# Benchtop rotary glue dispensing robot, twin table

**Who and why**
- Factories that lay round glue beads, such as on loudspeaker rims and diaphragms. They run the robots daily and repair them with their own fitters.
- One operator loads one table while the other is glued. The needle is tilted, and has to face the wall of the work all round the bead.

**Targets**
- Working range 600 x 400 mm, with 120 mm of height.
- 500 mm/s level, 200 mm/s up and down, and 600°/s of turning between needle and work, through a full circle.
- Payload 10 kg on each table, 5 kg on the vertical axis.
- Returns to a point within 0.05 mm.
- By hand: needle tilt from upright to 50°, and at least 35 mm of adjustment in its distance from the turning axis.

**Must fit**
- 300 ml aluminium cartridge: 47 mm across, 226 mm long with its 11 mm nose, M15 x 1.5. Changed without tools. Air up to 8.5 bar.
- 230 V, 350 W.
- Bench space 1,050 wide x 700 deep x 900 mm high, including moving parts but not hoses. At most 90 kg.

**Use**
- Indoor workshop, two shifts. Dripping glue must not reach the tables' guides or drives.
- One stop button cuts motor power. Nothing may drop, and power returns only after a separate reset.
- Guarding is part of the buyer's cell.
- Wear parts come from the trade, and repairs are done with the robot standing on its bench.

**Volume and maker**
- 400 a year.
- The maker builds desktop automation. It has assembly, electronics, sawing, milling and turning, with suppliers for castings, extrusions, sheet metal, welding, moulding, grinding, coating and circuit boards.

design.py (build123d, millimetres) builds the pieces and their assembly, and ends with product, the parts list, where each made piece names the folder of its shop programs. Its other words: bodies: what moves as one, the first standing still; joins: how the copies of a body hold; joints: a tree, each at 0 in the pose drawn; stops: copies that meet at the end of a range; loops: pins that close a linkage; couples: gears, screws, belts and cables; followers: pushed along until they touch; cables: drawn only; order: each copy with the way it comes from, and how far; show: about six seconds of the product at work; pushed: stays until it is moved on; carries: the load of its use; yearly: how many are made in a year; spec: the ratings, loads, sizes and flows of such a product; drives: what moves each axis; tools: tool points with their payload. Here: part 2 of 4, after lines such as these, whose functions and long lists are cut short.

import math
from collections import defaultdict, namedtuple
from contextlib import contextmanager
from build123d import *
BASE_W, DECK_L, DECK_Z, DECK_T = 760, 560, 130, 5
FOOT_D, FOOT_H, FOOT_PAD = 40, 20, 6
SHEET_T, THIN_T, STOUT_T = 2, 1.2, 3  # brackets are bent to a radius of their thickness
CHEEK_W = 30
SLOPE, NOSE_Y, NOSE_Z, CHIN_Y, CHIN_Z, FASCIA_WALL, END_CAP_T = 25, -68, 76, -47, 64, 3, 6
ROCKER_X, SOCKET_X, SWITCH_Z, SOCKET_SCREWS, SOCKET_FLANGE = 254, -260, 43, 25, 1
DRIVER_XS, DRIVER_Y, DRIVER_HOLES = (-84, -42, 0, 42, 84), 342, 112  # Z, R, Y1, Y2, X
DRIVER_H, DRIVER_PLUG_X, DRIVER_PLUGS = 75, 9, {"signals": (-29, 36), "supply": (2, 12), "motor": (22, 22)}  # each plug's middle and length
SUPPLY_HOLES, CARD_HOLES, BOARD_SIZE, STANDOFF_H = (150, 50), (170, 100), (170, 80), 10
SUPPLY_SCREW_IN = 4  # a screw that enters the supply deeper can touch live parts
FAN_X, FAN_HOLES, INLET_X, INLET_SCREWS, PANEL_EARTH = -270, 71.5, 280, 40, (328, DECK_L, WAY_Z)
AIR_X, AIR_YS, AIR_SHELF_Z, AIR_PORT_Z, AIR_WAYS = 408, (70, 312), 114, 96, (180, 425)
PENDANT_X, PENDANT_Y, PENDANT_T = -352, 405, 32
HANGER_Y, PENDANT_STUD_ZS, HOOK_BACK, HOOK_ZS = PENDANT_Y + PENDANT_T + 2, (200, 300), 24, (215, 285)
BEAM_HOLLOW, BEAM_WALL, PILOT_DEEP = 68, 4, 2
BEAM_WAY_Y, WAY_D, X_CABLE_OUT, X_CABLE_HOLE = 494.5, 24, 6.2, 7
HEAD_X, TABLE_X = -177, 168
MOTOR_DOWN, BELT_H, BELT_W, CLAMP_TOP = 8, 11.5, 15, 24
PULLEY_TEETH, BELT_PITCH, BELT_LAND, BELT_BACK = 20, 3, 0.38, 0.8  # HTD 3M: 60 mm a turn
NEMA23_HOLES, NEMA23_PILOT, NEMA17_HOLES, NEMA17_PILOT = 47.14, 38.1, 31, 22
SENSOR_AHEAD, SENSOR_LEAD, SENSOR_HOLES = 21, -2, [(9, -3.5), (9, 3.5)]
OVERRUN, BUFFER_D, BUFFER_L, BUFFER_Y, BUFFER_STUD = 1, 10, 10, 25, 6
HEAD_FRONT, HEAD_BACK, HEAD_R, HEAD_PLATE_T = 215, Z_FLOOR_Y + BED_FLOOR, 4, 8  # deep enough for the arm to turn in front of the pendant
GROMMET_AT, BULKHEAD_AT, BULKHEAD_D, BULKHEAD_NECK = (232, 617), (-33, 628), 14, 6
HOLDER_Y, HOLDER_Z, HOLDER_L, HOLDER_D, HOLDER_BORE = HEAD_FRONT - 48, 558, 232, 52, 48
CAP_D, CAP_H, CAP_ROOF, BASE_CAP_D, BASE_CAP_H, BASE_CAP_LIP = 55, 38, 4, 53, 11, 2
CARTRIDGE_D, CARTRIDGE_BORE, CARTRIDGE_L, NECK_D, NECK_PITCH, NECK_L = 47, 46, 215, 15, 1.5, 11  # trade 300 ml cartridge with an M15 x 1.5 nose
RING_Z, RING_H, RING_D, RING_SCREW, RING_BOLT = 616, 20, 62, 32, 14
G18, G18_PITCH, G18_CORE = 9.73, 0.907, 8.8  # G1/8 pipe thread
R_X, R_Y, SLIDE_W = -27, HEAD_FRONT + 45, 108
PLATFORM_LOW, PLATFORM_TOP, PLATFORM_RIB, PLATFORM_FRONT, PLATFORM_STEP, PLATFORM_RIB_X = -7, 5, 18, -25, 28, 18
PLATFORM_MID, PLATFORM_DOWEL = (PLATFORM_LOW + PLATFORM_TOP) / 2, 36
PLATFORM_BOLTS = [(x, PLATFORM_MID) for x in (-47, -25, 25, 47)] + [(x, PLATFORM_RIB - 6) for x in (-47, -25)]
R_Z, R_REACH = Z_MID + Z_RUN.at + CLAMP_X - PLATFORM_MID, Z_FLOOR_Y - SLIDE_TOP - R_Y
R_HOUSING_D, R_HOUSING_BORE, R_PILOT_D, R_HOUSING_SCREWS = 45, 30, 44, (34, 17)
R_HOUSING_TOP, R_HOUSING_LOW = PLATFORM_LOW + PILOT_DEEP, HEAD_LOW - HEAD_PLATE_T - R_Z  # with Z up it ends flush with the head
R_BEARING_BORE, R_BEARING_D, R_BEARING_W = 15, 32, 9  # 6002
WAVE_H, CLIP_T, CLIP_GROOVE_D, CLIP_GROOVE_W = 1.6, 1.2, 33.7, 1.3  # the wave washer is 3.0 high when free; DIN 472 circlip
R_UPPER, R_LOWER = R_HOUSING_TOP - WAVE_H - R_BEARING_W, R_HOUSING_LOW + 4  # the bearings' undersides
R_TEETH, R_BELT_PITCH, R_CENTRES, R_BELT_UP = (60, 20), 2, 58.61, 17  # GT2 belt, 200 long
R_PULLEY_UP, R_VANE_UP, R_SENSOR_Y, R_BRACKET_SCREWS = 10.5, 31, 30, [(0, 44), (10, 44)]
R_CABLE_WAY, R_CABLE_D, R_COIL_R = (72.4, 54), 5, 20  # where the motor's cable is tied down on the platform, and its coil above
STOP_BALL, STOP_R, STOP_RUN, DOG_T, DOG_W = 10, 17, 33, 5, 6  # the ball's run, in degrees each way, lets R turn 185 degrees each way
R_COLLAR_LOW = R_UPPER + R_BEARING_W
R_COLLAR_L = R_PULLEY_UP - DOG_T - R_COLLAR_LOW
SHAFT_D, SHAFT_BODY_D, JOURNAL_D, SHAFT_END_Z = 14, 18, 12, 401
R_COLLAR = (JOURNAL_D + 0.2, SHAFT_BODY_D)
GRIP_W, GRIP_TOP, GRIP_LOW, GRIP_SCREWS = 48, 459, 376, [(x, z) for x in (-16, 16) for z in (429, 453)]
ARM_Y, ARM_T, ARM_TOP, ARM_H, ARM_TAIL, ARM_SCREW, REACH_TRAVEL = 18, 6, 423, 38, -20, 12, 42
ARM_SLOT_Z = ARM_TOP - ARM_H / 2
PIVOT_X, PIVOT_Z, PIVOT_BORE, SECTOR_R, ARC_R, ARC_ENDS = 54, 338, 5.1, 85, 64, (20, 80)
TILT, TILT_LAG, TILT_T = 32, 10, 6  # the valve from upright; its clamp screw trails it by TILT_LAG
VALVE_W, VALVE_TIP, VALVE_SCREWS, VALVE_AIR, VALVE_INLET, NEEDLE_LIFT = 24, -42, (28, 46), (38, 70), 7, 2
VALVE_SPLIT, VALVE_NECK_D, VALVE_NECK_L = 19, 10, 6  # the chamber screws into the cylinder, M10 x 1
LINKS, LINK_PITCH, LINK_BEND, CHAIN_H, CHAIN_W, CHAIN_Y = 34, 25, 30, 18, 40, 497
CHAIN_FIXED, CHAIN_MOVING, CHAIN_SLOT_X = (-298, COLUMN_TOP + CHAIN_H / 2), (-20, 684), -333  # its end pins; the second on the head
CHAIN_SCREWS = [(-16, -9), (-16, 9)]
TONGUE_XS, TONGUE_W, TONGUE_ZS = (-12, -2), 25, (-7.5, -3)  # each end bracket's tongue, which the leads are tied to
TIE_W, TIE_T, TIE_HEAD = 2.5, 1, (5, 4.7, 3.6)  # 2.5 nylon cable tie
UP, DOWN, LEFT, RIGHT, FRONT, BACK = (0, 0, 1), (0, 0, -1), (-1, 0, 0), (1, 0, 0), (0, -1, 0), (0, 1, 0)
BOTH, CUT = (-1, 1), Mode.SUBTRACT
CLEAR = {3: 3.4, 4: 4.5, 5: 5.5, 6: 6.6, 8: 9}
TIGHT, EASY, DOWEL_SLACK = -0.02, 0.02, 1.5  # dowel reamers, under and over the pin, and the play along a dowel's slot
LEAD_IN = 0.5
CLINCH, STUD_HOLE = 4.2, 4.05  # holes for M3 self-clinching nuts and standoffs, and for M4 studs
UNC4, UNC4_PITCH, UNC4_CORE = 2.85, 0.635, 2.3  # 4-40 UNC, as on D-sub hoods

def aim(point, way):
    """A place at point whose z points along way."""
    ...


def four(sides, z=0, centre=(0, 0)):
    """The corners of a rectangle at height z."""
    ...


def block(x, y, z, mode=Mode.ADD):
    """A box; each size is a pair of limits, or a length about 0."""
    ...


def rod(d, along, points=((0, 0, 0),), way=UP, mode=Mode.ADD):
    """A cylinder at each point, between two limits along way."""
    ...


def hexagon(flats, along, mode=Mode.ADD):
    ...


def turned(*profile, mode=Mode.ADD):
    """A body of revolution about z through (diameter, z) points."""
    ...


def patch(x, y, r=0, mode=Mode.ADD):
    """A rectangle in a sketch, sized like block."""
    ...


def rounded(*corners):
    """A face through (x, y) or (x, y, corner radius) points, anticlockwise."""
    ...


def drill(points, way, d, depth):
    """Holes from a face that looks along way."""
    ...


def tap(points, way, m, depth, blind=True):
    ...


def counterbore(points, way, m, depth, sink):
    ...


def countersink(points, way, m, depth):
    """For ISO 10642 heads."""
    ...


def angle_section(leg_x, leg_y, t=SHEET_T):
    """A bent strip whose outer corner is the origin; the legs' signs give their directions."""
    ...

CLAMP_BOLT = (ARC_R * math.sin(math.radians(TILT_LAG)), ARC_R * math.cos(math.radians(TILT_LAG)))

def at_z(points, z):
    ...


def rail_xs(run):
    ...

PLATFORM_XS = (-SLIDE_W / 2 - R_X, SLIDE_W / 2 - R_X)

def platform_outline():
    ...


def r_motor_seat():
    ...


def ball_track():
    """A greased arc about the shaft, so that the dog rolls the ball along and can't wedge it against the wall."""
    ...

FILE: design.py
def make_r_platform():
    """Carries housing and motor; a rib runs back from the housing to the slide. The motor's slots set the belt's tension."""
    left, right = PLATFORM_XS
    thick = PLATFORM_TOP - PLATFORM_LOW
    with BuildPart() as platform:
        extrude(Plane.XY.offset(PLATFORM_LOW) * platform_outline(), thick)
        block((left, PLATFORM_RIB_X), (PLATFORM_STEP, R_REACH), (PLATFORM_TOP, PLATFORM_RIB))
        extrude(r_motor_seat(), PLATFORM_LOW, mode=CUT)
        extrude(ball_track(), PLATFORM_TOP, mode=CUT)
        with BuildSketch(Plane.XY.offset(PLATFORM_LOW)):
            Circle(SHAFT_BODY_D / 2 + 1)
            patch((PLATFORM_RIB_X + 6, right - 10), (PLATFORM_STEP + 8, R_REACH - 18), 6.5)  # the motor's cable passes here
            with Locations((R_CENTRES - 1, 0)):
                SlotCenterToCenter(4, NEMA17_PILOT + 0.4)
                with GridLocations(NEMA17_HOLES, NEMA17_HOLES, 2, 2):
                    SlotCenterToCenter(4, CLEAR[3])
        extrude(amount=thick, mode=CUT)
        drill([(0, 0, PLATFORM_LOW)], DOWN, R_PILOT_D, PILOT_DEEP)
        countersink(four(R_HOUSING_SCREWS, PLATFORM_TOP), UP, 3, thick)
        drill([(right - 5, R_CABLE_WAY[1], PLATFORM_TOP)], UP, CLEAR[4], thick)  # for the tie that relieves the motor's plug
        tap(at_z(R_BRACKET_SCREWS, PLATFORM_RIB), UP, 3, 7)
        tap([(x - R_X, R_REACH, z) for x, z in PLATFORM_BOLTS], BACK, 4, 13)
        drill([(s * PLATFORM_DOWEL - R_X, R_REACH, PLATFORM_MID) for s in BOTH], BACK, 4 + TIGHT, 8)
    return platform.part


R_SEAT_ENDS = (R_LOWER + R_BEARING_W + 0.5, R_UPPER - 1)  # both outer rings stand clear of the seats' ends
R_SPIGOT = (R_PILOT_D - 0.1, PILOT_DEEP + 0.5)


def make_r_housing():
    """A quill with a bearing at each end. The wave washer presses the upper outer ring down, and the lower one rests on the circlip."""
    d, seat, low, top, (spigot, spigot_l) = R_HOUSING_D, R_BEARING_D, R_HOUSING_LOW, R_HOUSING_TOP, R_SPIGOT
    with BuildPart() as housing:
        turned((seat + 1, low), (d - 2, low), (d, low + 1), (d, top - spigot_l), (spigot, top - spigot_l), (spigot, top - 0.3), (spigot - 0.6, top), (seat + 1, top), (seat, top - LEAD_IN),
               (seat, R_SEAT_ENDS[1]), (R_HOUSING_BORE, R_SEAT_ENDS[1]), (R_HOUSING_BORE, R_SEAT_ENDS[0]), (seat, R_SEAT_ENDS[0]), (seat, low + LEAD_IN))
        drill([(0, 0, R_LOWER)], UP, CLIP_GROOVE_D, CLIP_GROOVE_W)
        tap(four(R_HOUSING_SCREWS, top), UP, 3, 8)
    return housing.part


def make_pulley_collar():
    bore, d = R_COLLAR
    with BuildPart() as ring:
        turned((bore, 0), (d, 0), (d, R_COLLAR_L), (bore, R_COLLAR_L))
        chamfer(ring.edges().filter_by(GeomType.CIRCLE).filter_by(lambda e: e.radius > (bore + d) / 4), 0.3)
    return ring.part


SHAFT_TOP, SHAFT_LOW, R_HUB_SCREW_UP = R_VANE_UP + 9, SHAFT_END_Z - R_Z, R_VANE_UP - 3.75
SHAFT_SEAT_D = R_BEARING_BORE + 0.01  # m5
SHAFT_SEATS = ((R_LOWER - 1, R_LOWER + R_BEARING_W), (R_UPPER, R_COLLAR_LOW - 0.5))  # for the bearings
HUB_FLAT, HUB_FLAT_ZS = JOURNAL_D / 2 - 1, (R_PULLEY_UP - DOG_T - 1, SHAFT_TOP)  # for the dog, the pulley's set screw and the vane
GRIP_FLAT, GRIP_FLAT_ZS = 1 - SHAFT_D / 2, (ARM_TOP - 0.1 - R_Z, GRIP_TOP + 0.1 - R_Z)  # for the clamp cap


def make_r_shaft():
    d, j, seat, body = SHAFT_D, JOURNAL_D, SHAFT_SEAT_D, SHAFT_BODY_D
    (foot, low), (high, neck) = SHAFT_SEATS
    with BuildPart() as shaft:  # M12 x 1 at the top for the lock nut
        turned((0, SHAFT_LOW), (d - 2, SHAFT_LOW), (d, SHAFT_LOW + 1), (d, foot), (seat, foot + LEAD_IN), (seat, low), (body, low),
               (body, high), (seat, high), (seat, neck - LEAD_IN), (seat - 1, neck), (j, neck), (j, SHAFT_TOP - 1), (j - 2, SHAFT_TOP), (0, SHAFT_TOP))
        block((HUB_FLAT, j), j, HUB_FLAT_ZS, CUT)
        block(d, (-d, GRIP_FLAT), GRIP_FLAT_ZS, CUT)
    return shaft.part


def keyed_bore():
    """A hole that the shaft's flat drives."""
    with BuildSketch() as bore:
        Circle(JOURNAL_D / 2 + 0.1)
        patch((HUB_FLAT + 0.1, JOURNAL_D), JOURNAL_D, mode=CUT)
    return bore.sketch


def make_r_vane():
    """A half disc: the sensor is dark on one side of home and clear on the other, so the card knows which way to turn. Its edge is home.
    Both ends of the range read alike, so R seeks at 60 degrees a second; with no edge in 190 it stands on its stop, backs off 20 and seeks again."""
    r = R_SENSOR_Y - 7
    with BuildPart() as vane:
        with BuildSketch() as outline:
            Circle(r)
            patch((-r, 0), 2 * r, mode=CUT)
            fillet(outline.vertices().group_by(Axis.X)[0], 1)
            Circle(12)
            add(keyed_bore(), mode=CUT)
        extrude(amount=THIN_T)
    return vane.part


def make_r_stop_dog():
    """After half a turn either way its finger rolls the ball to the end of its track, so the hoses can't be wound further."""
    with BuildPart() as dog:
        with BuildSketch():
            Circle(STOP_R - STOP_BALL / 2 - 1)
            patch(DOG_W, (-STOP_R - 4, 0), 1)
            add(keyed_bore(), mode=CUT)
        extrude(amount=DOG_T)
    return dog.part


R_SENSOR_UP = R_VANE_UP + THIN_T / 2 - PLATFORM_RIB


def make_r_sensor_bracket():
    with BuildPart() as bracket:
        extrude(Plane.YZ.offset(-8) * angle_section(20, R_SENSOR_UP + 9), 24, dir=RIGHT)
        drill([(x, y - R_SENSOR_Y, SHEET_T) for x, y in R_BRACKET_SCREWS], UP, CLEAR[3], SHEET_T)
        drill([(x, 0, R_SENSOR_UP + z) for x, z in SENSOR_HOLES], FRONT, CLINCH, SHEET_T)
        drill([(SENSOR_LEAD, 0, R_SENSOR_UP)], FRONT, 4.5, SHEET_T)
    return bracket.part


# ---------------------------------------------------------------- Arm

GRIP_FRONT, GRIP_BACK, GRIP_SHOULDER = GRIP_FLAT + 0.5, ARM_Y + ARM_T + 10, ARM_TOP + 0.1


def shaft_groove():
    with BuildSketch(Plane.XY.offset(GRIP_TOP)) as groove:
        with Locations((0, -7)):
            SlotCenterToCenter(14, SHAFT_D, rotation=90)
    return groove.sketch


def make_clamp_block():
    """The shaft lies in its groove, and the arm slides under its shoulder."""
    with BuildPart() as grip:
        block(GRIP_W, (GRIP_FRONT, GRIP_BACK), (GRIP_SHOULDER, GRIP_TOP))
        block(GRIP_W, (ARM_Y + ARM_T, GRIP_BACK), (GRIP_LOW, GRIP_TOP))
        extrude(shaft_groove(), GRIP_TOP - ARM_TOP, dir=DOWN, mode=CUT)
        tap([(x, GRIP_FRONT, z) for x, z in GRIP_SCREWS], FRONT, 4, 10)
        tap([(s * ARM_SCREW, ARM_Y + ARM_T, ARM_SLOT_Z) for s in BOTH], FRONT, 4, 10, blind=False)
        tap([(-GRIP_W / 2, GRIP_BACK - 5, ARM_SLOT_Z)], LEFT, 4, 6)  # a spare tie point
    return grip.part


def make_clamp_cap():
    with BuildPart() as cap:
        block(GRIP_W, (-15, GRIP_FLAT), (GRIP_SHOULDER, GRIP_TOP))
        fillet(cap.edges().filter_by(Axis.Y), 1)
        counterbore([(x, -15, z) for x, z in GRIP_SCREWS], FRONT, 4, 9, 4.4)
    return cap.part


def polar(r, degrees):
    """A point about the valve's pivot."""
    return PIVOT_X + r * math.cos(math.radians(degrees)), PIVOT_Z + r * math.sin(math.radians(degrees))


def make_arm():
    """A slotted bar that cranks down into a sector."""
    with BuildPart() as arm:
        with BuildSketch() as outline:
            with Locations((PIVOT_X, PIVOT_Z)):
                Circle(SECTOR_R)
            add(rounded((*polar(10, 228), 7), polar(100, 2), polar(150, 50), polar(100, 100)), mode=Mode.INTERSECT)
            fillet(outline.vertices().sort_by_distance((*polar(SECTOR_R, 2), 0))[0], 22)
            patch((ARM_TAIL, PIVOT_X), (ARM_TOP - ARM_H, ARM_TOP))
            fillet(outline.vertices().sort_by_distance((PIVOT_X - 12, ARM_TOP - ARM_H, 0))[0], 4.5)
            fillet(outline.vertices().group_by(Axis.X)[0], 1.5)
            with Locations((REACH_TRAVEL / 2, ARM_SLOT_Z)):
                SlotCenterToCenter(REACH_TRAVEL + 2 * ARM_SCREW - 0.4, CLEAR[4], mode=CUT)
            with BuildLine(mode=Mode.PRIVATE) as path:
                CenterArc((PIVOT_X, PIVOT_Z), ARC_R, ARC_ENDS[0], ARC_ENDS[1] - ARC_ENDS[0])
            SlotArc(path.edges()[0], CLEAR[4], mode=CUT)
        extrude(amount=ARM_T)
        drill([(PIVOT_X, PIVOT_Z, ARM_T)], UP, PIVOT_BORE, ARM_T)
    return arm.part


def make_tilt_plate():
    """Its origin is the pivot, and y runs up the valve."""
    with BuildPart() as plate:
        extrude(rounded((-11, -8, 4), (11, -8, 4), (11, 50, 6), (17, 57, 3), (17, 70, 3), (-11, 70, 3)), TILT_T)
        tap([(0, 0, TILT_T), (*CLAMP_BOLT, TILT_T)], UP, 4, TILT_T, blind=False)
        countersink([(-5, y, 0) for y in VALVE_SCREWS], DOWN, 4, TILT_T)
    return plate.part


# ---------------------------------------------------------------- Cartridge holder. No glue touches it: the cartridge's nose comes out through its base.

TUBE_ENDS = (BASE_CAP_H - BASE_CAP_LIP + 3, 11)  # the lengths of its threads, inside for the base and outside for the cap
TUBE_L = HOLDER_L - BASE_CAP_LIP - CAP_H + TUBE_ENDS[1]
BASE_THREAD, CAP_THREAD = (50, 1), (HOLDER_D, 1.5)  # M50 x 1 and M52 x 1.5; the cap is off in six turns
THREAD_PLAY = 0.08  # each thread is cut so much past its basic size, for play after anodising
RELIEF, RELIEF_L = 0.3, 2.5  # at both ends of the inside threads


def threaded_mouth(m, deep):
    rod(m, (0, deep), mode=CUT)
    drill([(0, 0, RELIEF_L), (0, 0, deep)], UP, m + RELIEF, RELIEF_L)


def make_holder_tube():
    """The cartridge stands 21 out of it, to be pulled by."""
    d, bore = HOLDER_D, HOLDER_BORE
    with BuildPart() as tube:
        turned((bore, 0), (d, 0), (d, TUBE_L - 1), (d - 2, TUBE_L), (bore + 1, TUBE_L), (bore, TUBE_L - LEAD_IN))
        threaded_mouth(BASE_THREAD[0], TUBE_ENDS[0])
    return tube.part


CAP_GROOVES, CAP_GROOVE_W, CAP_GROOVE_D = (14, 22, 30), 2, CAP_D - 1.6
PLUG_D, PLUG_L, PLUG_NECK_D, PLUG_NECK_L, PLUG_HOLE = CARTRIDGE_BORE - 0.3, 13, 13.7, CAP_ROOF + 0.3, 14
PLUG_GROOVE_D, PLUG_GROOVE, PLUG_NOSE, PLUG_TAPPED = 42, (-9.9, -6.5), 1.5, 8  # squeezes the 2.5 O-ring by a fifth


def make_holder_cap():
    roof = CAP_H - CAP_ROOF
    with BuildPart() as cap:
        turned((HOLDER_BORE, 0), (CAP_D - 1, 0), (CAP_D, 0.5), (CAP_D, CAP_H - 1), (CAP_D - 2, CAP_H), (PLUG_HOLE, CAP_H), (PLUG_HOLE, roof), (HOLDER_BORE, roof))
        threaded_mouth(CAP_THREAD[0], TUBE_ENDS[1])
        for z in CAP_GROOVES:
            turned((CAP_GROOVE_D, z), (CAP_D, z), (CAP_D, z + CAP_GROOVE_W), (CAP_GROOVE_D, z + CAP_GROOVE_W), mode=CUT)
    return cap.part


def make_holder_plug():
    """Seals in the cartridge's bore, 2 longer or 4 shorter as that may be. The cap turns about its neck, so the air hose stays on."""
    d, neck, (low, high) = PLUG_D, PLUG_NECK_D, PLUG_GROOVE
    with BuildPart() as plug:
        turned((G18_CORE, -PLUG_L), (d - 1.2, -PLUG_L), (d, PLUG_NOSE - PLUG_L), (d, low), (PLUG_GROOVE_D, low), (PLUG_GROOVE_D, high), (d, high), (d, 0),
               (neck, 0), (neck, PLUG_NECK_L), (G18_CORE, PLUG_NECK_L))
        drill([(0, 0, PLUG_NECK_L)], UP, G18, PLUG_TAPPED)
    return plug.part


BASE_HOLE, BASE_NECK_D, BASE_NECK_L = 22, 48.4, 2  # the hose's coupling reaches the nose through the hole


def make_holder_base():
    """The cartridge's shoulder lies flat on it."""
    m, h, lip = BASE_THREAD[0], BASE_CAP_H, BASE_CAP_LIP
    with BuildPart() as base:
        turned((BASE_HOLE, 0), (BASE_CAP_D - 1, 0), (BASE_CAP_D, 0.5), (BASE_CAP_D, lip), (BASE_NECK_D, lip), (BASE_NECK_D, lip + BASE_NECK_L), (m, lip + BASE_NECK_L),
               (m, h - 0.7), (m - 1.4, h), (BASE_HOLE + 1, h), (BASE_HOLE, h - LEAD_IN))
    return base.part


RING_BACK, RING_SLIT = HEAD_FRONT - HOLDER_Y, 2


def ring_outline():
    with BuildSketch() as outline:
        Circle(RING_D / 2)
        patch(40, (0, RING_BACK), 2)
        patch((0, RING_SCREW + 5.5), 20, 2)
        fillet(outline.vertices().filter_by(lambda v: abs(math.hypot(v.X, v.Y) - RING_D / 2) < 0.01), 5.5)
    return outline.sketch


def make_holder_clamp():
    with BuildPart() as clamp:
        extrude(ring_outline(), RING_H)
        rod(HOLDER_D, (0, RING_H), mode=CUT)
        chamfer(clamp.faces().sort_by(Axis.Z)[-1].inner_wires().edges(), LEAD_IN)
        block((0, RING_D), RING_SLIT, (0, RING_H), CUT)  # the slit that its screw draws shut
        counterbore([(RING_SCREW, -20, RING_H / 2)], FRONT, 4, 20, 13)
        tap([(RING_SCREW, 12, RING_H / 2)], BACK, 4, 12, blind=False)
        tap([(s * RING_BOLT, RING_BACK, RING_H / 2) for s in BOTH], BACK, 5, 12)
    return clamp.part


# ---------------------------------------------------------------- Bought: fasteners and bearings

def make_cap_screw(m, length):  # ISO 4762
    head = {3: 5.5, 4: 7, 5: 8.5, 6: 10, 8: 13}[m]
    with BuildPart() as screw:
        turned((0, -length), (0.8 * m, -length), (m, 0.1 * m - length), (m, 0), (head, 0), (head, m), (0, m))
        hexagon(0.8 * m, (0.45 * m, m), CUT)
    return screw.part


def make_button_screw(m, length):  # ISO 7380
    with BuildPart() as screw:
        with BuildSketch(Plane.XZ):
            with BuildLine():
                Polyline((0.4 * m, 0.55 * m), (0, 0.55 * m), (0, -length), (m / 2, -length), (m / 2, 0), (0.95 * m, 0))
                RadiusArc((0.95 * m, 0), (0.4 * m, 0.55 * m), -0.9 * m)
            make_face()
        revolve(axis=Axis.Z)
        hexagon(0.62 * m, (0.2 * m, m), CUT)
    return screw.part


def make_flat_screw(m, length):  # ISO 10642
    with BuildPart() as screw:
        turned((0, -length), (m, -length), (m, -0.62 * m), (2.24 * m, 0), (0, 0))
        hexagon(0.62 * m, (-0.44 * m, 0), CUT)
    return screw.part


def make_set_screw(m, length):  # ISO 4026
    with BuildPart() as screw:
        turned((0, -length), (0.76 * m, -length), (m, 0.12 * m - length), (m, 0), (0, 0))
        hexagon(m / 2, (-m / 2, 0), CUT)
    return screw.part


def make_shoulder_screw(d, length, m, thread):
    with BuildPart() as screw:
        turned((0, -thread), (m, -thread), (m, 0), (d, 0), (d, length), (1.8 * d, length), (1.8 * d, length + m), (0, length + m))
        hexagon(d / 2, (length + 1, length + m), CUT)
    return screw.part


def make_nut(m, flats, height):
    with BuildPart() as nut:
        hexagon(flats, (0, height))
        rod(m, (0, height), mode=CUT)
    return nut.part


def make_ring(bore, d, height):
    """A washer, shim, gasket or bearing ring."""
    with BuildPart() as ring:
        rod(d, (0, height))
        rod(bore, (0, height), mode=CUT)
    return ring.part


def make_o_ring(bore, cord):
    with BuildPart() as ring:
        Torus((bore + cord) / 2, cord / 2)
    return ring.part


def make_wave_washer():
    sheet = 0.4
    wave, turns = (WAVE_H - sheet) / 2, [math.radians(10 * k) for k in range(36)]
    rims = [Edge.make_spline([(d / 2 * math.cos(a), d / 2 * math.sin(a), wave + wave * math.cos(3 * a)) for a in turns], periodic=True) for d in (26.4, 31.6)]
    with BuildPart() as washer:
        extrude(Face.make_surface_from_curves(*rims), sheet, dir=UP)
    return washer.part


def make_circlip():  # DIN 472
    r = CLIP_GROOVE_D / 2
    with BuildPart() as ring:
        with BuildSketch():
            Circle(r)
            with Locations((0, -0.6)):
                Circle(r - 2.6, mode=CUT)
            patch(17, (-r, 6.5 - r), 1)  # lugs
            Circle(r, mode=Mode.INTERSECT)
            patch(6.6, (-r, 0), mode=CUT)
            with Locations((0, 4 - r)), GridLocations(11.4, 0, 2, 1):
                Circle(1.25, mode=CUT)
        extrude(amount=CLIP_T)
    return ring.part


def make_stop_ball():
    with BuildPart() as ball:
        Sphere(STOP_BALL / 2)
    return ball.part


def make_dowel(d, length):  # ISO 2338
    with BuildPart() as pin:
        rod(d, (0, length))
        chamfer(pin.edges().filter_by(GeomType.CIRCLE), d / 10)
    return pin.part


def make_clinch_nut():
    with BuildPart() as nut:
        turned((3, -0.9), (CLINCH, -0.9), (CLINCH, 0), (6.3, 0), (6.3, 1.5), (3, 1.5))
    return nut.part


def make_cable_bush():
    """Split, so that its barb springs out behind the cheek's inner wall."""
    d = WAY_D - 0.1
    with BuildPart() as bush:
        turned((21.5, -CHEEK_W), (d - 1, -CHEEK_W), (d, 1 - CHEEK_W), (d, -8), (WAY_D + 1, -4.3), (d, -4.3), (d, 0), (28, 0), (28, 2), (23, 2), (21.5, 1))
        block((0, WAY_D), 3.5, (-CHEEK_W, 2), CUT)
    return bush.part


def make_cable_sleeve():
    d = X_CABLE_HOLE
    with BuildPart() as bush:
        turned((5.2, -13), (d - 1, -13), (d + 1, -10), (d, -10), (d, 0), (d + 3, 0), (d + 2, 1.5), (5.2, 1.5))
    return bush.part


def make_cable_tie(wide, high):
    """Drawn round leads that run along y and the bar that they lie on, whose underside is z = 0."""
    with BuildPart() as tie:
        with BuildSketch(Plane.XZ):
            patch(wide + 2 * TIE_T, (-TIE_T, high + TIE_T), 2 * TIE_T)
            patch(wide, (0, high), TIE_T, CUT)
        extrude(amount=TIE_W / 2, both=True)
        block(*TIE_HEAD[:2], (high, high + TIE_HEAD[2]))
    return tie.part


def make_foot():
    with BuildPart() as foot:
        rod(FOOT_D, (FOOT_PAD - FOOT_H, 0))
        fillet(foot.edges().sort_by(Axis.Z)[-1], 4)
        rod(8, (0, 23))
    return foot.part


def make_foot_pad():
    with BuildPart() as pad:
        rod(FOOT_D - 1, (-FOOT_H, FOOT_PAD - FOOT_H))
        fillet(pad.edges().sort_by(Axis.Z)[0], 4)
    return pad.part


def make_buffer():
    with BuildPart() as buffer:
        rod(BUFFER_D, (0, BUFFER_L))
        rod(4, (-BUFFER_STUD, 0))
    return buffer.part


def make_buffer_standoff(length):
    with BuildPart() as post:
        hexagon(7, (0, length))
        rod(4, (-BUFFER_STUD, 0))
        drill([(0, 0, length)], UP, 4, BUFFER_STUD + 1.5)
    return post.part


def make_earth_stud():
    with BuildPart() as stud:  # its head lies flush in the panel
        turned((0, 0), (4, 0), (4, 15.5), (3, 16), (0, 16))
    return stud.part


def make_lock_washer():  # DIN 127 B, M4, as tightened
    with BuildPart() as washer:
        add(make_ring(4.1, 7.6, 0.9))
        block((0, 4), 0.5, 2, CUT)
    return washer.part


def make_grommet():
    with BuildPart() as ring:
        turned((10, -1.5 - THIN_T), (18, -1.5 - THIN_T), (18, -THIN_T), (14, -THIN_T), (14, 0), (18, 0), (17, 1.5), (10, 1.5))
    return ring.part


# ---------------------------------------------------------------- Bought: guides and drives

def rail_section(rail, play=0):
    with BuildSketch() as section:
        patch(rail.width + 2 * play, (0, rail.height + play))
        for s in BOTH:  # ball tracks
            patch((s * (rail.width / 2 - 1 + play), s * rail.width), (rail.height - 3.6 + play, rail.height - 1.4 - play), mode=CUT)
    return Plane.YZ * section.sketch


def make_rail(run):
    with BuildPart() as rail:
        extrude(rail_section(run.rail), run.rail_l / 2, both=True)
        holes = [(x, 0, run.rail.height) for x in rail_xs(run)]
        drill(holes, UP, 3.5, run.rail.height)
        drill(holes, UP, 6, 4.5)
    return rail.part


def make_rail_block(rail):
    with BuildPart() as carriage:
        block(rail.block_l - 14, rail.block_w, (rail.width / 4, rail.top))
        block(rail.block_l, rail.block_w - 1, (rail.width / 4, rail.top - 0.5))  # end caps with wipers
        extrude(rail_section(rail, 0.03), rail.block_l, both=True, mode=CUT)
        drill(four(rail.holes, rail.top), UP, 3, 4)
    return carriage.part


Motor = namedtuple("Motor", "side length front rear holes pilot shaft shaft_l rotor")
NEMA23 = Motor(56.4, 76, 5, 14, NEMA23_HOLES, NEMA23_PILOT, 8, 21, 35)
NEMA17 = Motor(42.3, 48, 8, 9, NEMA17_HOLES, NEMA17_PILOT, 5, 24, 25)
BRAKE_L, SOCKET_OUT = 32, 5


def motor_slice(motor, along, relieved):
    with BuildSketch(Plane.XY.offset(along[0])) as section:
        Rectangle(motor.side, motor.side)
        chamfer(section.vertices(), 4)
        if relieved:  # room for the mounting screws' heads
            with GridLocations(motor.holes + 10, motor.holes + 10, 2, 2):
                RectangleRounded(19.6, 19.6, 4.8, mode=CUT)
    extrude(section.sketch, along[1] - along[0])


def motor_socket(motor):
    return 0, -motor.side / 2 - SOCKET_OUT, motor.rear / 2 - motor.length


def make_motor_caps(motor):
    big, back = motor is NEMA23, -motor.length
    with BuildPart() as caps:
        motor_slice(motor, (-motor.front, 0), False)
        motor_slice(motor, (back, back + motor.rear), big)
        rod(motor.pilot, (0, 1.6))
        _, y, z = motor_socket(motor)
        block(16, (y, -motor.side / 2), (z - 4, z + 4))  # keyed socket with its plug
        rod(motor.shaft + 0.1, (back, 2), mode=CUT)
        drill(four((motor.holes, motor.holes)), UP, 5.5 if big else 3, 5)
    return caps.part


def make_motor_stator(motor):
    with BuildPart() as stator:
        motor_slice(motor, (motor.rear - motor.length, -motor.front), motor is NEMA23)
        rod(motor.rotor + 0.4, (-motor.length, 0), mode=CUT)
    return stator.part


def make_motor_rotor(motor, braked=False):
    with BuildPart() as rotor:
        rod(motor.shaft, (-motor.length - (10 if braked else -1), motor.shaft_l))
        chamfer(rotor.edges().sort_by(Axis.Z)[-1], 0.4)
        rod(motor.rotor, (motor.rear - motor.length + 0.2, -motor.front - 0.2))
        block((motor.shaft / 2 - 0.5, motor.shaft), motor.shaft, (5.5, motor.shaft_l), CUT)
        if braked:  # the brake's friction disc
            rod(40, (-motor.length - 7, -motor.length - 2))
    return rotor.part


def make_motor_brake():
    top = -NEMA23.length
    with BuildPart() as brake:
        rod(54, (top - BRAKE_L, top))
        chamfer(brake.edges().sort_by(Axis.Z)[0], 2)
        rod(42, (top - 7.1, top - 1.9), mode=CUT)
        rod(14, (top - 12, top), mode=CUT)
    return brake.part


def toothed_rim(teeth, pitch, along, phase):
    """The grooved part of a pulley; one groove lies at the angle phase."""
    r = teeth * pitch / (2 * math.pi) - BELT_LAND * pitch / BELT_PITCH
    with BuildSketch(Plane.XY.offset(along[0])) as rim:
        Circle(r)
        with PolarLocations(r - 0.05 * pitch, teeth, phase):
            Circle(0.37 * pitch, mode=CUT)
    extrude(rim.sketch, along[1] - along[0])


DRIVE_SCREWS, R_SCREWS = (4, (RIGHT, BACK)), (3, (RIGHT,))  # the pulleys' set screws: thread and directions


def make_pulley(teeth, pitch, phase, middle, face, flange_d, hub, bore, screw_z, screws=R_SCREWS):
    """It stands at its height on the shaft; the set screw toward +x meets the flat."""
    m, ways = screws
    with BuildPart() as pulley:
        toothed_rim(teeth, pitch, (middle - face / 2, middle + face / 2), phase)
        for s in BOTH:
            rod(flange_d, (middle + s * face / 2, middle + s * (face / 2 + 1)))
        rod(hub[0], hub[1:])
        rod(bore, 100, mode=CUT)
        for way in ways:
            rod(m, (0, hub[0] / 2), [(0, 0, screw_z)], way, CUT)
    return pulley.part


def make_idler():
    with BuildPart() as idler:
        toothed_rim(PULLEY_TEETH, BELT_PITCH, (-8, 8), 180 / PULLEY_TEETH)
        rod(9.5, 16, mode=CUT)
        for s in BOTH:
            rod(11 + TIGHT / 2, (s * 3, s * 8), mode=CUT)  # for 685 bearings
    return idler.part


def belt_layout(teeth, pitch, centres):
    """Pitch radii, the slope of the straight runs, and their length."""
    r1, r2 = (n * pitch / (2 * math.pi) for n in teeth)
    slope = math.asin((r1 - r2) / centres)
    return r1, r2, slope, centres * math.cos(slope)


def belt_phases(teeth, pitch, centres):
    """The angles at which a belt tooth lies on each pulley."""
    _, r2, slope, run = belt_layout(teeth, pitch, centres)
    return 90 - math.degrees(slope) + 180 / teeth[0], 90 - math.degrees(slope + (pitch / 2 - run) % pitch / r2)


def make_belt(teeth, pitch, centres, width):
    """Round a pulley at the origin and one at x = centres."""
    r1, r2, slope, run = belt_layout(teeth, pitch, centres)
    wrap, size = r2 * (math.pi - 2 * slope), pitch / BELT_PITCH

    def point(s, h):
        """s along the pitch line, clockwise from the top of the first pulley, and h outside it."""
        if s < run:
            x, r, turn, on = 0, r1, slope, s
        elif s < 2 * run + wrap:
            x, r, turn, on = centres, r2, slope + min(s - run, wrap) / r2, max(s - run - wrap, 0)
        else:
            x, r, turn, on = 0, r1, math.pi - slope + (s - 2 * run - wrap) / r1, 0
        return x + (r + h) * math.sin(turn) + on * math.cos(turn), (r + h) * math.cos(turn) - on * math.sin(turn)

    count, back = round((2 * run + wrap + r1 * (math.pi + 2 * slope)) / pitch), BELT_BACK * size
    tooth = [(-1, 0), (-0.45, 1.1), (0.45, 1.1), (1, 0)]
    inside = [point((k + 0.5) * pitch + u * size, -(BELT_LAND + h) * size) for k in range(count) for u, h in tooth]
    a, b, c, d = (point(s, back) for s in (0, run, run + wrap, 2 * run + wrap))
    with BuildPart() as belt:
        with BuildLine() as outside:
            Line(a, b)
            ThreePointArc(b, (centres + r2 + back, 0), c)
            Line(c, d)
            ThreePointArc(d, (-r1 - back, 0), a)
        extrude(Pos(0, 0, -width / 2) * Face(outside.wire(), [Wire.make_polygon(inside)]), width, dir=UP)
    return belt.part


def make_axis_belt(run):
    """An open belt, whose ends butt in the middle of the clamp."""
    return make_belt((PULLEY_TEETH, PULLEY_TEETH), BELT_PITCH, run.motor - run.idler, BELT_W)


def make_home_sensor():
    """A vane passes along x through its slot; the lead leaves underneath."""
    with BuildPart() as sensor:
        block(6, 13.4, (0, 13))
        block(6, 6, (5, 13), CUT)
        block((0, 12.5), 13.4, (0, 3))
        drill(at_z(SENSOR_HOLES, 3), UP, 3.2, 3)
    return sensor.part

# ---------------------------------------------------------------- Bought: drag chain

def chain_sides(outline, eyes_at=None, pins_at=None):
    """Two side plates, stepped where they lap their neighbours: eyes outside, pins inside."""
    inner, lap, outer, r = CHAIN_W / 2 - 5, CHAIN_W / 2 - 2.5, CHAIN_W / 2, CHAIN_H / 2
    extrude(Plane.XZ * outline, outer, both=True)
    block(200, 2 * inner, 40, CUT)
    for s in BOTH:
        if eyes_at is not None:
            rod(CHAIN_H + 1, (0, s * (lap + 0.1)), [(eyes_at, 0, 0)], BACK, CUT)
            block((eyes_at - r, eyes_at + 6), (0, s * (lap + 0.1)), 40, CUT)
            rod(5.6, (0, s * outer), [(eyes_at, 0, 0)], BACK, CUT)
        if pins_at is not None:
            rod(CHAIN_H + 1, (s * (lap - 0.1), s * outer), [(pins_at, 0, 0)], BACK, CUT)
            block((pins_at - 6, pins_at + r), (s * (lap - 0.1), s * outer), 40, CUT)
            rod(5, (s * inner, s * (outer - 0.3)), [(pins_at, 0, 0)], BACK)


def make_chain_link():
    r = CHAIN_H / 2 - 0.1
    with BuildSketch() as side:
        with Locations((LINK_PITCH / 2, 0)):
            SlotCenterToCenter(LINK_PITCH, 2 * r)
    with BuildPart() as link:
        chain_sides(side.sketch, 0, LINK_PITCH)
        for s in BOTH:
            block((6.5, LINK_PITCH - 6.5), CHAIN_W - 8, (s * (r - 2), s * r))
    return link.part


def make_chain_end(moving):
    """A ramped shoe that lies toward -x of its pivot."""
    r = CHAIN_H / 2
    with BuildSketch() as side:
        Circle(r - 0.1)
        Polygon((0, -r), (0, r - 0.1), (-8, r - 0.1), (-24 if moving else -40, 4 - r), (-24 if moving else -40, -r), align=None)
        if moving:
            mirror(about=Plane.YZ, mode=Mode.REPLACE)
    with BuildPart() as shoe:
        chain_sides(side.sketch, *((0, None) if moving else (None, 0)))
        if moving:
            mirror(about=Plane.YZ, mode=Mode.REPLACE)
        block((-22, -10), CHAIN_W - 8, (-r, 3 - r))
        block(TONGUE_XS, TONGUE_W, TONGUE_ZS)
        drill(at_z(CHAIN_SCREWS, 3 - r), UP, CLEAR[3], 3)
    return shoe.part


def chain_pins(angles):
    pins = [CHAIN_FIXED]
    for a in map(math.radians, angles):
        pins.append((pins[-1][0] + LINK_PITCH * math.cos(a), pins[-1][1] + LINK_PITCH * math.sin(a)))
    return pins


def chain_angles(moved):
    """Each link's direction when the head has moved: flat on the beam, round the bend on its stops, and straight back to the head."""
    flat, back = 15, 180
    for _ in range(200):
        angles = [min(max(LINK_BEND * (k - flat), 0), back) for k in range(LINKS)]
        x, z = chain_pins(angles)[-1]
        flat += (HEAD_X + moved + CHAIN_MOVING[0] - x) / (2 * LINK_PITCH)
        back += (z - CHAIN_MOVING[1]) / 8
    return angles


# ---------------------------------------------------------------- Bought: controls and electrics

def make_push_button():
    with BuildPart() as body:
        turned((0, -30), (19, -30), (19, 0), (22, 0), (22, 0.8), (19, 2), (14.7, 2), (14.7, -3), (0, -3))
        block(16, 4, (-3, -2), CUT)
        block(12, 8, (-37, -30))  # plug
    return body.part


def make_button_cap():
    with BuildPart() as cap:
        rod(14.6, (-3, 2.3))
        fillet(cap.edges().sort_by(Axis.Z)[-1], 0.6)
        block(16, 4, (-3, -2))  # lugs
    return cap.part


def make_stop_body():
    with BuildPart() as body:
        turned((0, -22), (22, -22), (22, 0), (40, 0), (40, 2), (29, 4), (27, 11), (16.2, 11), (16.2, 0), (0, 0))
    return body.part


def make_stop_head():
    with BuildPart() as head:
        turned((0, 5), (16, 5), (16, 16), (30, 16), (30, 27), (0, 29))
        fillet(head.edges().filter_by(GeomType.CIRCLE).sort_by(Axis.Z)[-1], 4)
        with Locations((0, 0, 22)), PolarLocations(16.2, 12):
            Cylinder(2, 14, mode=CUT)
    return head.part


def make_stop_contacts():
    with BuildPart() as contacts:
        block(38, 20, (-47, -22))
    return contacts.part


def make_rocker_housing():
    with BuildPart() as housing:
        block(28.5, 21.8, (-17, 0))
        fillet(housing.edges().filter_by(Axis.Z), 1.6)
        block(31, 25, (0, 2.2))
        block(29.7, 10, (-FASCIA_WALL - 2, -FASCIA_WALL))  # barbs
        block(23.2, 17.2, (-4, 3), CUT)
        rod(2, 20, way=BACK, mode=CUT)
        for x, y, _ in four((10, 11)):
            block((x - 0.4, x + 0.4), (y - 3.15, y + 3.15), (-26, -17))
    return housing.part


def make_rocker():
    with BuildPart() as rocker:
        extrude(Plane.XZ * rounded((-11.5, -4), (11.5, -4), (11.5, 6, 0.5), (0, 3, 20), (-11.5, 2.8, 0.5)), 8.5, both=True)
        rod(2, 20, way=BACK)  # pivots
    return rocker.part


def make_socket_shell():  # DE-9. Its flange lies on the panel's outside, so that a plug goes over the whole 6 of the shell.
    with BuildPart() as shell:
        with BuildSketch():
            RectangleRounded(31, 12.5, 1)
        extrude(amount=-SOCKET_FLANGE)
        with BuildSketch():
            RectangleRounded(19.3, 10.7, 2.5)
        extrude(amount=-4.5)
        extrude(rounded((-7.4, -4.2, 2.4), (7.4, -4.2, 2.4), (8.8, 4.2, 2.4), (-8.8, 4.2, 2.4)), 6, both=True)
        drill([(s * SOCKET_SCREWS / 2, 0, 0) for s in BOTH], UP, 3.1, SOCKET_FLANGE)
        extrude(socket_face(), 6, both=True, mode=CUT)
    return shell.part


def socket_face():
    return rounded((-7, -3.8, 2), (7, -3.8, 2), (8.3, 3.8, 2), (-8.3, 3.8, 2))


def make_socket_insert():
    with BuildPart() as insert:
        extrude(socket_face(), 6.2, both=True)
        drill([(1.385 * k, -1.42 if k % 2 else 1.42, 6.2) for k in range(-4, 5)], UP, 1.2, 5)
    return insert.part


def make_jack_post():
    with BuildPart() as post:
        hexagon(4.8, (0, 4.8))
        rod(UNC4, (-6, 0))
        drill([(0, 0, 4.8)], UP, UNC4, 4)
    return post.part


def make_mains_inlet():
    with BuildPart() as inlet:
        with BuildSketch():
            RectangleRounded(31, 36, 2)
            SlotOverall(50, 12)
        extrude(amount=3)
        with BuildSketch():
            RectangleRounded(27.2, 31.7, 2)
        extrude(amount=-24)
        extrude(Pos(0, 0, -13) * rounded((-12, -3), (12, -3), (12, 8), (7, 13), (-7, 13), (-12, 8)), 16, mode=CUT)
        for x, y in INLET_PINS:
            block((x - 1, x + 1), (y - 2, y + 2), (-32, 0))
        block(22, (-14, -7), (3, 4))  # fuse drawer
        drill([(s * INLET_SCREWS / 2, 0, 3) for s in BOTH], UP, CLEAR[3], 3)
    return inlet.part


INLET_PINS = [(-7, 3), (7, 3), (0, 7)]


def make_power_supply():
    with BuildPart() as supply:
        block(215, 115, (0, 30))
        block((90.5, 108), 112, (18, 30), CUT)
        for k in range(10):  # walls between its nine terminals
            block((92, 106), (9.5 * k - 43.5, 9.5 * k - 42), (18, 24))
        with Locations((-55, 0, 30)):
            for d in (24, 40, 56):  # fan grille
                Torus(d / 2, 2, mode=CUT)
        with Locations((35, 0, 30)), GridLocations(9, 0, 9, 1):
            Box(4, 80, 3, mode=CUT)
        drill(four(SUPPLY_HOLES), DOWN, 4, SUPPLY_SCREW_IN)
    return supply.part


def make_stepper_driver():
    """It stands on its edge, plugs up."""
    top = DRIVER_H - 11
    with BuildPart() as driver:
        block(34, 118, (0, 4))
        block(34, 104, (4, top))
        for y, length in DRIVER_PLUGS.values():
            block((DRIVER_PLUG_X - 6, DRIVER_PLUG_X + 6), (y - length / 2, y + length / 2), (top, DRIVER_H))
        with Locations((-17, 0, 4 + top / 2)), GridLocations(0, 8, 1, 12):
            Box(12, 4, top, mode=CUT)
        drill([(0, s * DRIVER_HOLES / 2, 4) for s in BOTH], UP, CLEAR[3], 4)
    return driver.part


CARD_PLUGS = [20 * k - 70 for k in range(8)]


def make_motion_card():
    with BuildPart() as card:
        block(180, 110, (0, 1.6))
        with Locations(*[(x, y, 7.6) for x in CARD_PLUGS for y in (-46, 46)], *[(-82, y, 7.6) for y in (-20, 0, 20)]):
            Box(14, 9, 12)  # keyed plugs
        with Locations((-25, 0, 2.6), (15, 0, 2.6), (55, 10, 2.6)):
            Box(20, 20, 2)
        drill(four(CARD_HOLES, 1.6), UP, 3.2, 1.6)
    return card.part


def make_fan_frame():
    with BuildPart() as frame:
        with BuildSketch():
            RectangleRounded(80, 80, 4)
            Circle(38.2, mode=CUT)
        extrude(amount=25)
        block(78, 4, (0, 3))
        block(4, 78, (0, 3))
        rod(35, (0, 4))
        drill(four((FAN_HOLES, FAN_HOLES), 25), UP, 4.3, 25)
    return frame.part


def make_fan_rotor():
    with BuildPart() as rotor:
        rod(35, (4, 24))
        with Locations((0, 0, 14)), PolarLocations(25, 7):
            Box(22, 20, 1.2, rotation=(50, 0, 0))
    return rotor.part


def make_earth_lug():
    with BuildPart() as lug:
        rod(8.5, (0, 0.8))
        block((0, 10), 4, (0, 0.8))
        rod(4.6, (8, 18), [(0, 0, 2.4)], RIGHT)
        drill([(0, 0, 0.8)], UP, 4.3, 0.8)
    return lug.part


def make_junction_block():
    with BuildPart() as strip:
        block(20, 50, (0, 3))
        block(20, 34, (3, 14))
        drill([(0, s * 21, 3) for s in BOTH], UP, CLEAR[3], 3)
    return strip.part


# ---------------------------------------------------------------- Bought: teach pendant. It faces +z, and y runs up from its foot.

PENDANT_H, PENDANT_HEAD_W, PENDANT_GRIP_W, SCREEN = 210, 113, 80, (63, (139, 188))


def make_pendant_case():
    head, grip = PENDANT_HEAD_W / 2, PENDANT_GRIP_W / 2
    side = [(grip, 6, 8), (grip - 1, 98, 60), (head, 126, 30), (head, PENDANT_H - 6, 8)]
    with BuildPart() as case:
        extrude(rounded((0, -1.6, 145), *side, (0, PENDANT_H + 2, 250), *[(-x, y, r) for x, y, r in side[::-1]]), -PENDANT_T)
        fillet(case.edges().group_by(Axis.Z)[-1] + case.edges().group_by(Axis.Z)[0], 6)
        block(*SCREEN, (-3, 0), CUT)
        add(make_pendant_screen(), mode=CUT)
        add(make_pendant_keys(), mode=CUT)
        add(make_pendant_handle(), mode=CUT)
        for stud in (z - DECK_Z for z in PENDANT_STUD_ZS):  # keyholes
            block(4.4, (stud - 8, stud + 2), (-PENDANT_T, 2.8 - PENDANT_T), CUT)
            block(8, (stud - 13, stud - 5), (-PENDANT_T, 2.8 - PENDANT_T), CUT)
            block(8, (stud - 13, stud + 4), (2.8 - PENDANT_T, 6.5 - PENDANT_T), CUT)
    return case.part


def make_pendant_keys():
    with BuildPart() as keys:
        block(63, (26, 130), (-3, -2))
        rows = [33.5 + 11.5 * k for k in range(4)] + [82 + 13.5 * k for k in range(3)]
        with Locations(*[(15.2 * (k - 1.5), y, -0.5) for k in range(4) for y in rows], (-22.8, 124, -0.5), (22.8, 124, -0.5)):
            Box(12.4, 9.4, 3)
        block(20, (119.3, 128.7), (-2, 1))
    return keys.part


def make_pendant_screen():
    width, (low, high) = SCREEN
    with BuildPart() as screen:
        block(*SCREEN, (-3, -1))
        block(width + 4, (low - 2, high + 2), (-4, -3))  # rim behind the bezel
    return screen.part


def make_pendant_handle():
    low, top = PENDANT_H - 8, PENDANT_H + 21
    with BuildPart() as handle:
        with BuildSketch(Plane.XY.offset(-PENDANT_T / 2)):
            add(rounded((-35, low), (35, low), (31, top, 9), (-31, top, 9)))
            add(rounded((-28, low - 1), (28, low - 1), (25, top - 7, 5), (-25, top - 7, 5)), mode=CUT)
        extrude(amount=4, both=True)
        block(76, (low, low + 3), (-PENDANT_T / 2 - 4, -PENDANT_T / 2 + 4))  # its foot is caught in the case
    return handle.part


# ---------------------------------------------------------------- Bought: air and glue

REGULATOR_W, FILTER_LOW, SHELF_UP = 30, 28, AIR_SHELF_Z - AIR_PORT_Z


def make_regulator(low):
    """Its ports lie on the y axis and its gauge toward +x; low is the body's length under them."""
    with BuildPart() as body:
        block(REGULATOR_W, 40, 22)
        fillet(body.edges().filter_by(Axis.Z), 5)
        rod(29, (-low, SHELF_UP - STOUT_T))
        rod(28, (0, SHELF_UP + 10))  # M28 x 1.5 for the ring
        turned((0, SHELF_UP), (26.5, SHELF_UP), (26.5, SHELF_UP + 14), (25, 55), (23, 56.5), (0, 56.5))
        with Locations((0, 0, 46)), PolarLocations(13.6, 10):
            Cylinder(1.6, 22, mode=CUT)  # flutes of the knob
        for way, face in ((FRONT, 20), (BACK, 20), (RIGHT, REGULATOR_W / 2)):
            rod(G18, (face - 9, face), way=way, mode=CUT)
            rod(5, (0, face), way=way, mode=CUT)
        if low == FILTER_LOW:
            drill([(0, 0, -low)], DOWN, 25, 7)  # M25 x 1 for the bowl
    return body.part


def make_regulator_ring():
    with BuildPart() as ring:
        turned((28, 0), (35, 0), (35, 7), (33, 8), (28, 8))
        with PolarLocations(18, 16):
            Cylinder(1.1, 20, mode=CUT)
    return ring.part


def make_filter_bowl():
    with BuildPart() as bowl:
        extent = rounded((3, -47), (13, -47, 7), (14, 0), (12.5, 0), (12.5, 6), (10, 6), (10, 0), (11, -2), (11, -44, 5), (3, -44))
        revolve(Plane.XZ * extent, Axis.Z)
    return bowl.part


def make_filter_drain():
    with BuildPart() as drain:
        turned((0, -62), (3.5, -62), (4, -56), (10, -54), (10, -47), (6, -47), (6, -44), (0, -44))
    return drain.part


def make_gauge_stem():
    with BuildPart() as stem:
        turned((2, 0), (G18, 0), (G18, -7), (2, -7))
        block(12, 12, (0, 10))
    return stem.part


def make_gauge_case():
    with BuildPart() as case:
        turned((0, 10), (34, 10), (37, 12), (38, 35), (33, 35), (33, 32), (35, 32), (35, 31), (0, 31))
    return case.part


def make_gauge_dial():
    with BuildPart() as dial:
        rod(35, (31, 32))
        with Locations((0, 0, 32)), PolarLocations(14.5, 11, -45, 297):
            Box(3, 0.6, 0.6, mode=CUT)
        rod(4, (32, 33))
        block((-3, 12), 1, (32, 33))  # pointer
    return dial.part


def collar_d(tube):
    return tube + 6


def make_fitting(tube):
    """Straight push-in fitting, G1/8; its collar stands 14 above the seat."""
    with BuildPart() as body:
        rod(G18, (-6, 0))
        hexagon(12, (0, 5))
        rod(collar_d(tube) - 0.5, (5, 14))
        rod(tube, (2, 14), mode=CUT)
        rod(tube - 1.5, (-6, 2), mode=CUT)
    return body.part


def make_collar(tube):
    with BuildPart() as collar:
        turned((tube, 0), (tube + 2.5, 0), (tube + 2.5, 1), (collar_d(tube), 1), (collar_d(tube), 3), (tube, 3))
    return collar.part


def make_elbow(tube, thread, high, reach, bulkhead=False):
    """Push-in elbow; the tube comes from +x, high above the seat. A bulkhead elbow has a tapped neck that passes through the panel."""
    with BuildPart() as body:
        hexagon((BULKHEAD_D if bulkhead else thread) + 3, (0, 4))
        rod(collar_d(tube) - 2, (0, high))
        rod(collar_d(tube) - 0.5, (-tube / 2 - 3, reach), [(0, 0, high)], RIGHT)
        fillet(body.edges().filter_by(GeomType.CIRCLE).sort_by(Axis.X)[0], 0.8)
        if bulkhead:
            rod(BULKHEAD_D, (-BULKHEAD_NECK, 0))
            drill([(0, 0, -BULKHEAD_NECK)], DOWN, thread, 7)
        else:
            rod(thread, (-min(0.8 * thread, 6), 0))
        rod(tube, (4, reach), [(0, 0, high)], RIGHT, CUT)
        rod(tube - 1.2, (-tube / 2, 4), [(0, 0, high)], RIGHT, CUT)
        rod(tube - 2, (-6, high), mode=CUT)
    return body.part


def make_twin_fitting():
    """G1/8 branch for two 6 tubes, side by side along x."""
    with BuildPart() as body:
        rod(G18, (-6, 0))
        hexagon(12, (0, 5))
        with BuildSketch(Plane.XY.offset(5)):
            SlotCenterToCenter(12, 11.5)
        extrude(amount=22)
        drill([(s * 6, 0, 27) for s in BOTH], UP, 6, 17)
        block(14, 4, (8, 12), CUT)
        rod(3.8, (-6, 9), mode=CUT)
    return body.part


def make_air_plug():
    with BuildPart() as plug:
        turned((5, -6), (G18, -6), (G18, 5), (13, 5), (13, 11), (10, 12), (10, 15), (13, 16), (13, 18), (11, 19), (11, 26), (5, 26))
        hexagon(14, (0, 5))
        rod(5, (0, 5), mode=CUT)
    return plug.part


SOLENOID_PORTS = [(-13.5, -9.5, 9), (-13.5, 9.5, 9), (13.5, 0, 9)]  # A, B, P


def make_solenoid_valve():
    with BuildPart() as valve:
        block(27, (-35, 42), (0, 18))
        block(22, (42, 70), (-4, 18))  # coil
        for port in SOLENOID_PORTS + [(13.5, s * 16, 9) for s in BOTH]:
            drill([port], (port[0], 0, 0), G18, 7)
            drill([port], (port[0], 0, 0), 4, 13.5)
        rod(7, 44, [(0, 0, 9)], BACK, CUT)
        drill([(9, s * 8, 18) for s in BOTH], UP, 3.3, 18)
    return valve.part


INLET_ELBOW, VENT_L = (10, 22), 40


def make_inlet_elbow():
    """G1/8 male to female; it turns the air plug outward, along x."""
    high, reach = INLET_ELBOW
    with BuildPart() as elbow:
        rod(G18, (-6, 0))
        hexagon(14, (0, high + 7))
        rod(13, (0, reach), [(0, 0, high)], RIGHT)
        drill([(reach, 0, high)], RIGHT, G18, 7)
        drill([(reach, 0, high)], RIGHT, 5, reach)
        rod(6, (-6, high + 3), mode=CUT)
    return elbow.part


def make_vent_valve():
    with BuildPart() as body:
        rod(G18, (-6, 0))
        rod(13, (0, VENT_L))
        for along in ((0, 5), (VENT_L - 9, VENT_L)):
            hexagon(14, along)
        drill([(0, 0, VENT_L)], UP, G18, 7)
        rod(5, (-6, VENT_L), mode=CUT)
    return body.part


def make_vent_sleeve():
    """Slid back, it shuts the air off and empties the holder."""
    with BuildPart() as sleeve:
        turned((13, 11), (20, 11), (20, 15), (18, 17), (18, 25), (20, 27), (20, VENT_L - 9), (13, VENT_L - 9))
    return sleeve.part


COUPLING_L, COUPLING_DEEP = 60, 11


def make_hose_coupling():
    """The hose enters at z = 0; the wide end screws onto the cartridge's nose, down to its seal."""
    floor = COUPLING_L - COUPLING_DEEP
    with BuildPart() as cone:
        turned((8, 0), (12, 0), (12, 4), (10.5, 5), (12, 14), (19, 42), (21, 43), (21, COUPLING_L), (NECK_D, COUPLING_L), (NECK_D, floor), (9, floor), (6, 12), (8, 12))
    return cone.part


def make_cartridge():
    d, bore = CARTRIDGE_D, CARTRIDGE_BORE
    with BuildPart() as can:
        turned((9, -NECK_L), (NECK_D, -NECK_L), (NECK_D, 0), (d - 3, 0), (d, 1.5), (d, CARTRIDGE_L), (bore, CARTRIDGE_L), (bore, 2), (bore - 2.4, 0.8), (9, 0.8))
    return can.part


def make_cartridge_piston():
    d, top = CARTRIDGE_BORE, CARTRIDGE_L - 18
    with BuildPart() as piston:
        turned((0, top - 14), (d, top - 14), (d, top), (d - 2.4, top), (d - 2.4, top - 12), (0, top - 12))
    return piston.part


# The needle valve stands along z with the tilt pivot at z = 0; its ports face -y.
def make_valve_cylinder():
    with BuildPart() as body:
        block(VALVE_W, VALVE_W, (VALVE_SPLIT, 80))
        chamfer(body.edges().filter_by(Axis.Z), 1)
        rod(VALVE_NECK_D, (VALVE_SPLIT, VALVE_SPLIT + VALVE_NECK_L + 1), mode=CUT)
        rod(3.1, (VALVE_SPLIT, 40), mode=CUT)
        rod(12, (35, 75), mode=CUT)
        rod(4, (75, 80), mode=CUT)
        ports = [(4, -VALVE_W / 2, z) for z in VALVE_AIR]
        drill(ports, FRONT, 5, 5)
        drill(ports, FRONT, 2, 10)
        drill([(-5, VALVE_W / 2, z) for z in VALVE_SCREWS], BACK, 4, 5.5)
    return body.part


def make_valve_chamber():
    with BuildPart() as chamber:
        block(VALVE_W - 2, VALVE_W, (-10, VALVE_SPLIT))
        chamfer(chamber.edges().filter_by(Axis.Z), 2)
        top = VALVE_SPLIT + VALVE_NECK_L
        rod(VALVE_NECK_D, (VALVE_SPLIT, top))
        hexagon(12, (-14, -10))
        turned((0, VALVE_TIP), (3, VALVE_TIP), (8, VALVE_TIP + 4), (9, -14), (0, -14))
        turned((0, VALVE_TIP), (1.2, VALVE_TIP), (1.2, -6), (8, -6), (8, 12), (3.1, 12), (3.1, top), (0, top), mode=CUT)  # seat and rod seal
        drill([(0, -VALVE_W / 2, VALVE_INLET)], FRONT, G18, 6.5)
        drill([(0, -VALVE_W / 2, VALVE_INLET)], FRONT, 5, 11)
    return chamber.part


def make_valve_needle():
    with BuildPart() as needle:
        turned((0, -7), (3, -4.5), (3, 44), (11.9, 44), (11.9, 52), (4, 52), (4, 64), (0, 64))
    return needle.part


def make_valve_knob():
    with BuildPart() as knob:  # its stem limits the needle's lift
        rod(6, (80, 90))
        hexagon(10, (80, 84))
        rod(14, (88, 97))
        with Locations((0, 0, 92.5)), PolarLocations(7.2, 16):
            Cylinder(0.7, 9, mode=CUT)
        rod(4, (64 + NEEDLE_LIFT, 80))
    return knob.part


def make_glue_inlet():
    """Elbow with a ribbed union nut."""
    with BuildPart() as elbow:
        add(make_elbow(8, G18, 14, 20))
        rod(17, (-9, 5), [(0, 0, 14)], RIGHT)
        with BuildSketch(Plane.YZ.offset(7)):
            with Locations((0, 14)):
                RegularPolygon(8.5, 8)
                Circle(4, mode=CUT)
        extrude(amount=13)
        rod(6.8, (-4, 6), [(0, 0, 14)], RIGHT, CUT)
        rod(6, (0, 14), mode=CUT)
    return elbow.part


# ---------------------------------------------------------------- Where each copy goes, in the order of assembly

PLACES, BODIES, JOINS, JOINTS, COUPLES, DRIVES, STEPS = defaultdict(list), defaultdict(list, frame=[]), [], [], [], [], [[]]
HERE, UPRIGHT = Location(), Rot(90, 0, 0)  # UPRIGHT stands a flat piece up, facing the front


def point(frame, *p):
    return [round(v, 3) for v in (frame * Pos(*p)).position]


def toward(frame, way):
    return [round(v, 6) for v in (frame * Pos(*way)).position - frame.position]


def place(piece, at, body="frame"):
    PLACES[piece].append(at)
    BODIES[body].append(f"{piece}-{len(PLACES[piece])}")
    return BODIES[body][-1]


def step(names, way, travel):
    STEPS[-1].append({"put": names, "from": list(way), "travel": travel} if STEPS[-1] else {"put": names})
    return names


def fit(piece, at, way=UP, body="frame", travel=30):
    """One copy, which comes from way as seen in its own frame."""
    return step([place(piece, at, body)], toward(at, way), travel)[0]


def unit(pieces, at, way=UP, body="frame", travel=30):
    """The parts of one bought unit; a part may be (piece, its own body)."""
    return step([place(p, at, body) if isinstance(p, str) else place(p[0], at, p[1]) for p in pieces], toward(at, way), travel)


def fasten(piece, frame, points, way, body="frame"):
    """Screws, nuts, washers or pins at points of a face that looks along way."""
    length = piece.rpartition("x")[2]
    return step([place(piece, frame * aim(p, way), body) for p in points], toward(frame, way), int(length) + 6 if length.isdigit() else 32)


def thread_in(piece, at, body):
    STEPS[-1].append({"put": [place(piece, at, body)], "in_place": "threaded"})
    return STEPS[-1][-1]["put"][0]


def tie_to(host, piece, at, body="frame"):
    tie = place(piece, at, body)
    STEPS[-1].append({"put": [tie], "in_place": "tied"})
    JOINS.append([tie, host, "tie"])


@contextmanager
def group(name, way, travel):
    """What is built aside, and then goes in as one."""
    STEPS.append([])
    yield
    steps = STEPS.pop()
    STEPS[-1] += [{"group": name, "steps": steps}, {"put": ["@" + name], "from": list(way), "travel": travel}]


def joint(name, kind, on, moves, frame, way=UP, **more):
    JOINTS.append({"name": name, "type": kind, "on": on, "moves": moves, "at": point(frame, 0, 0, 0), "axis": toward(frame, way), **more})


ELBOWS = {"Elbow 4": (4, 5, 10, 12), "Elbow 6": (6, G18, 11, 13), "Female elbow 6": (6, G18, 10.5, 13, True)}


def push_in(piece, at, body):
    """A push-in fitting with its collar. Gives the frame of its mouth."""
    mouth = at * (Pos(ELBOWS[piece][3], 0, ELBOWS[piece][2]) * Rot(0, 90, 0) if piece in ELBOWS else Pos(0, 0, 14))
    step([place(piece, at, body), place(piece + " collar", mouth, body)], toward(at, UP), 10)
    return mouth


MOUTHS = {}  # where cables and tubes end; z points out along them
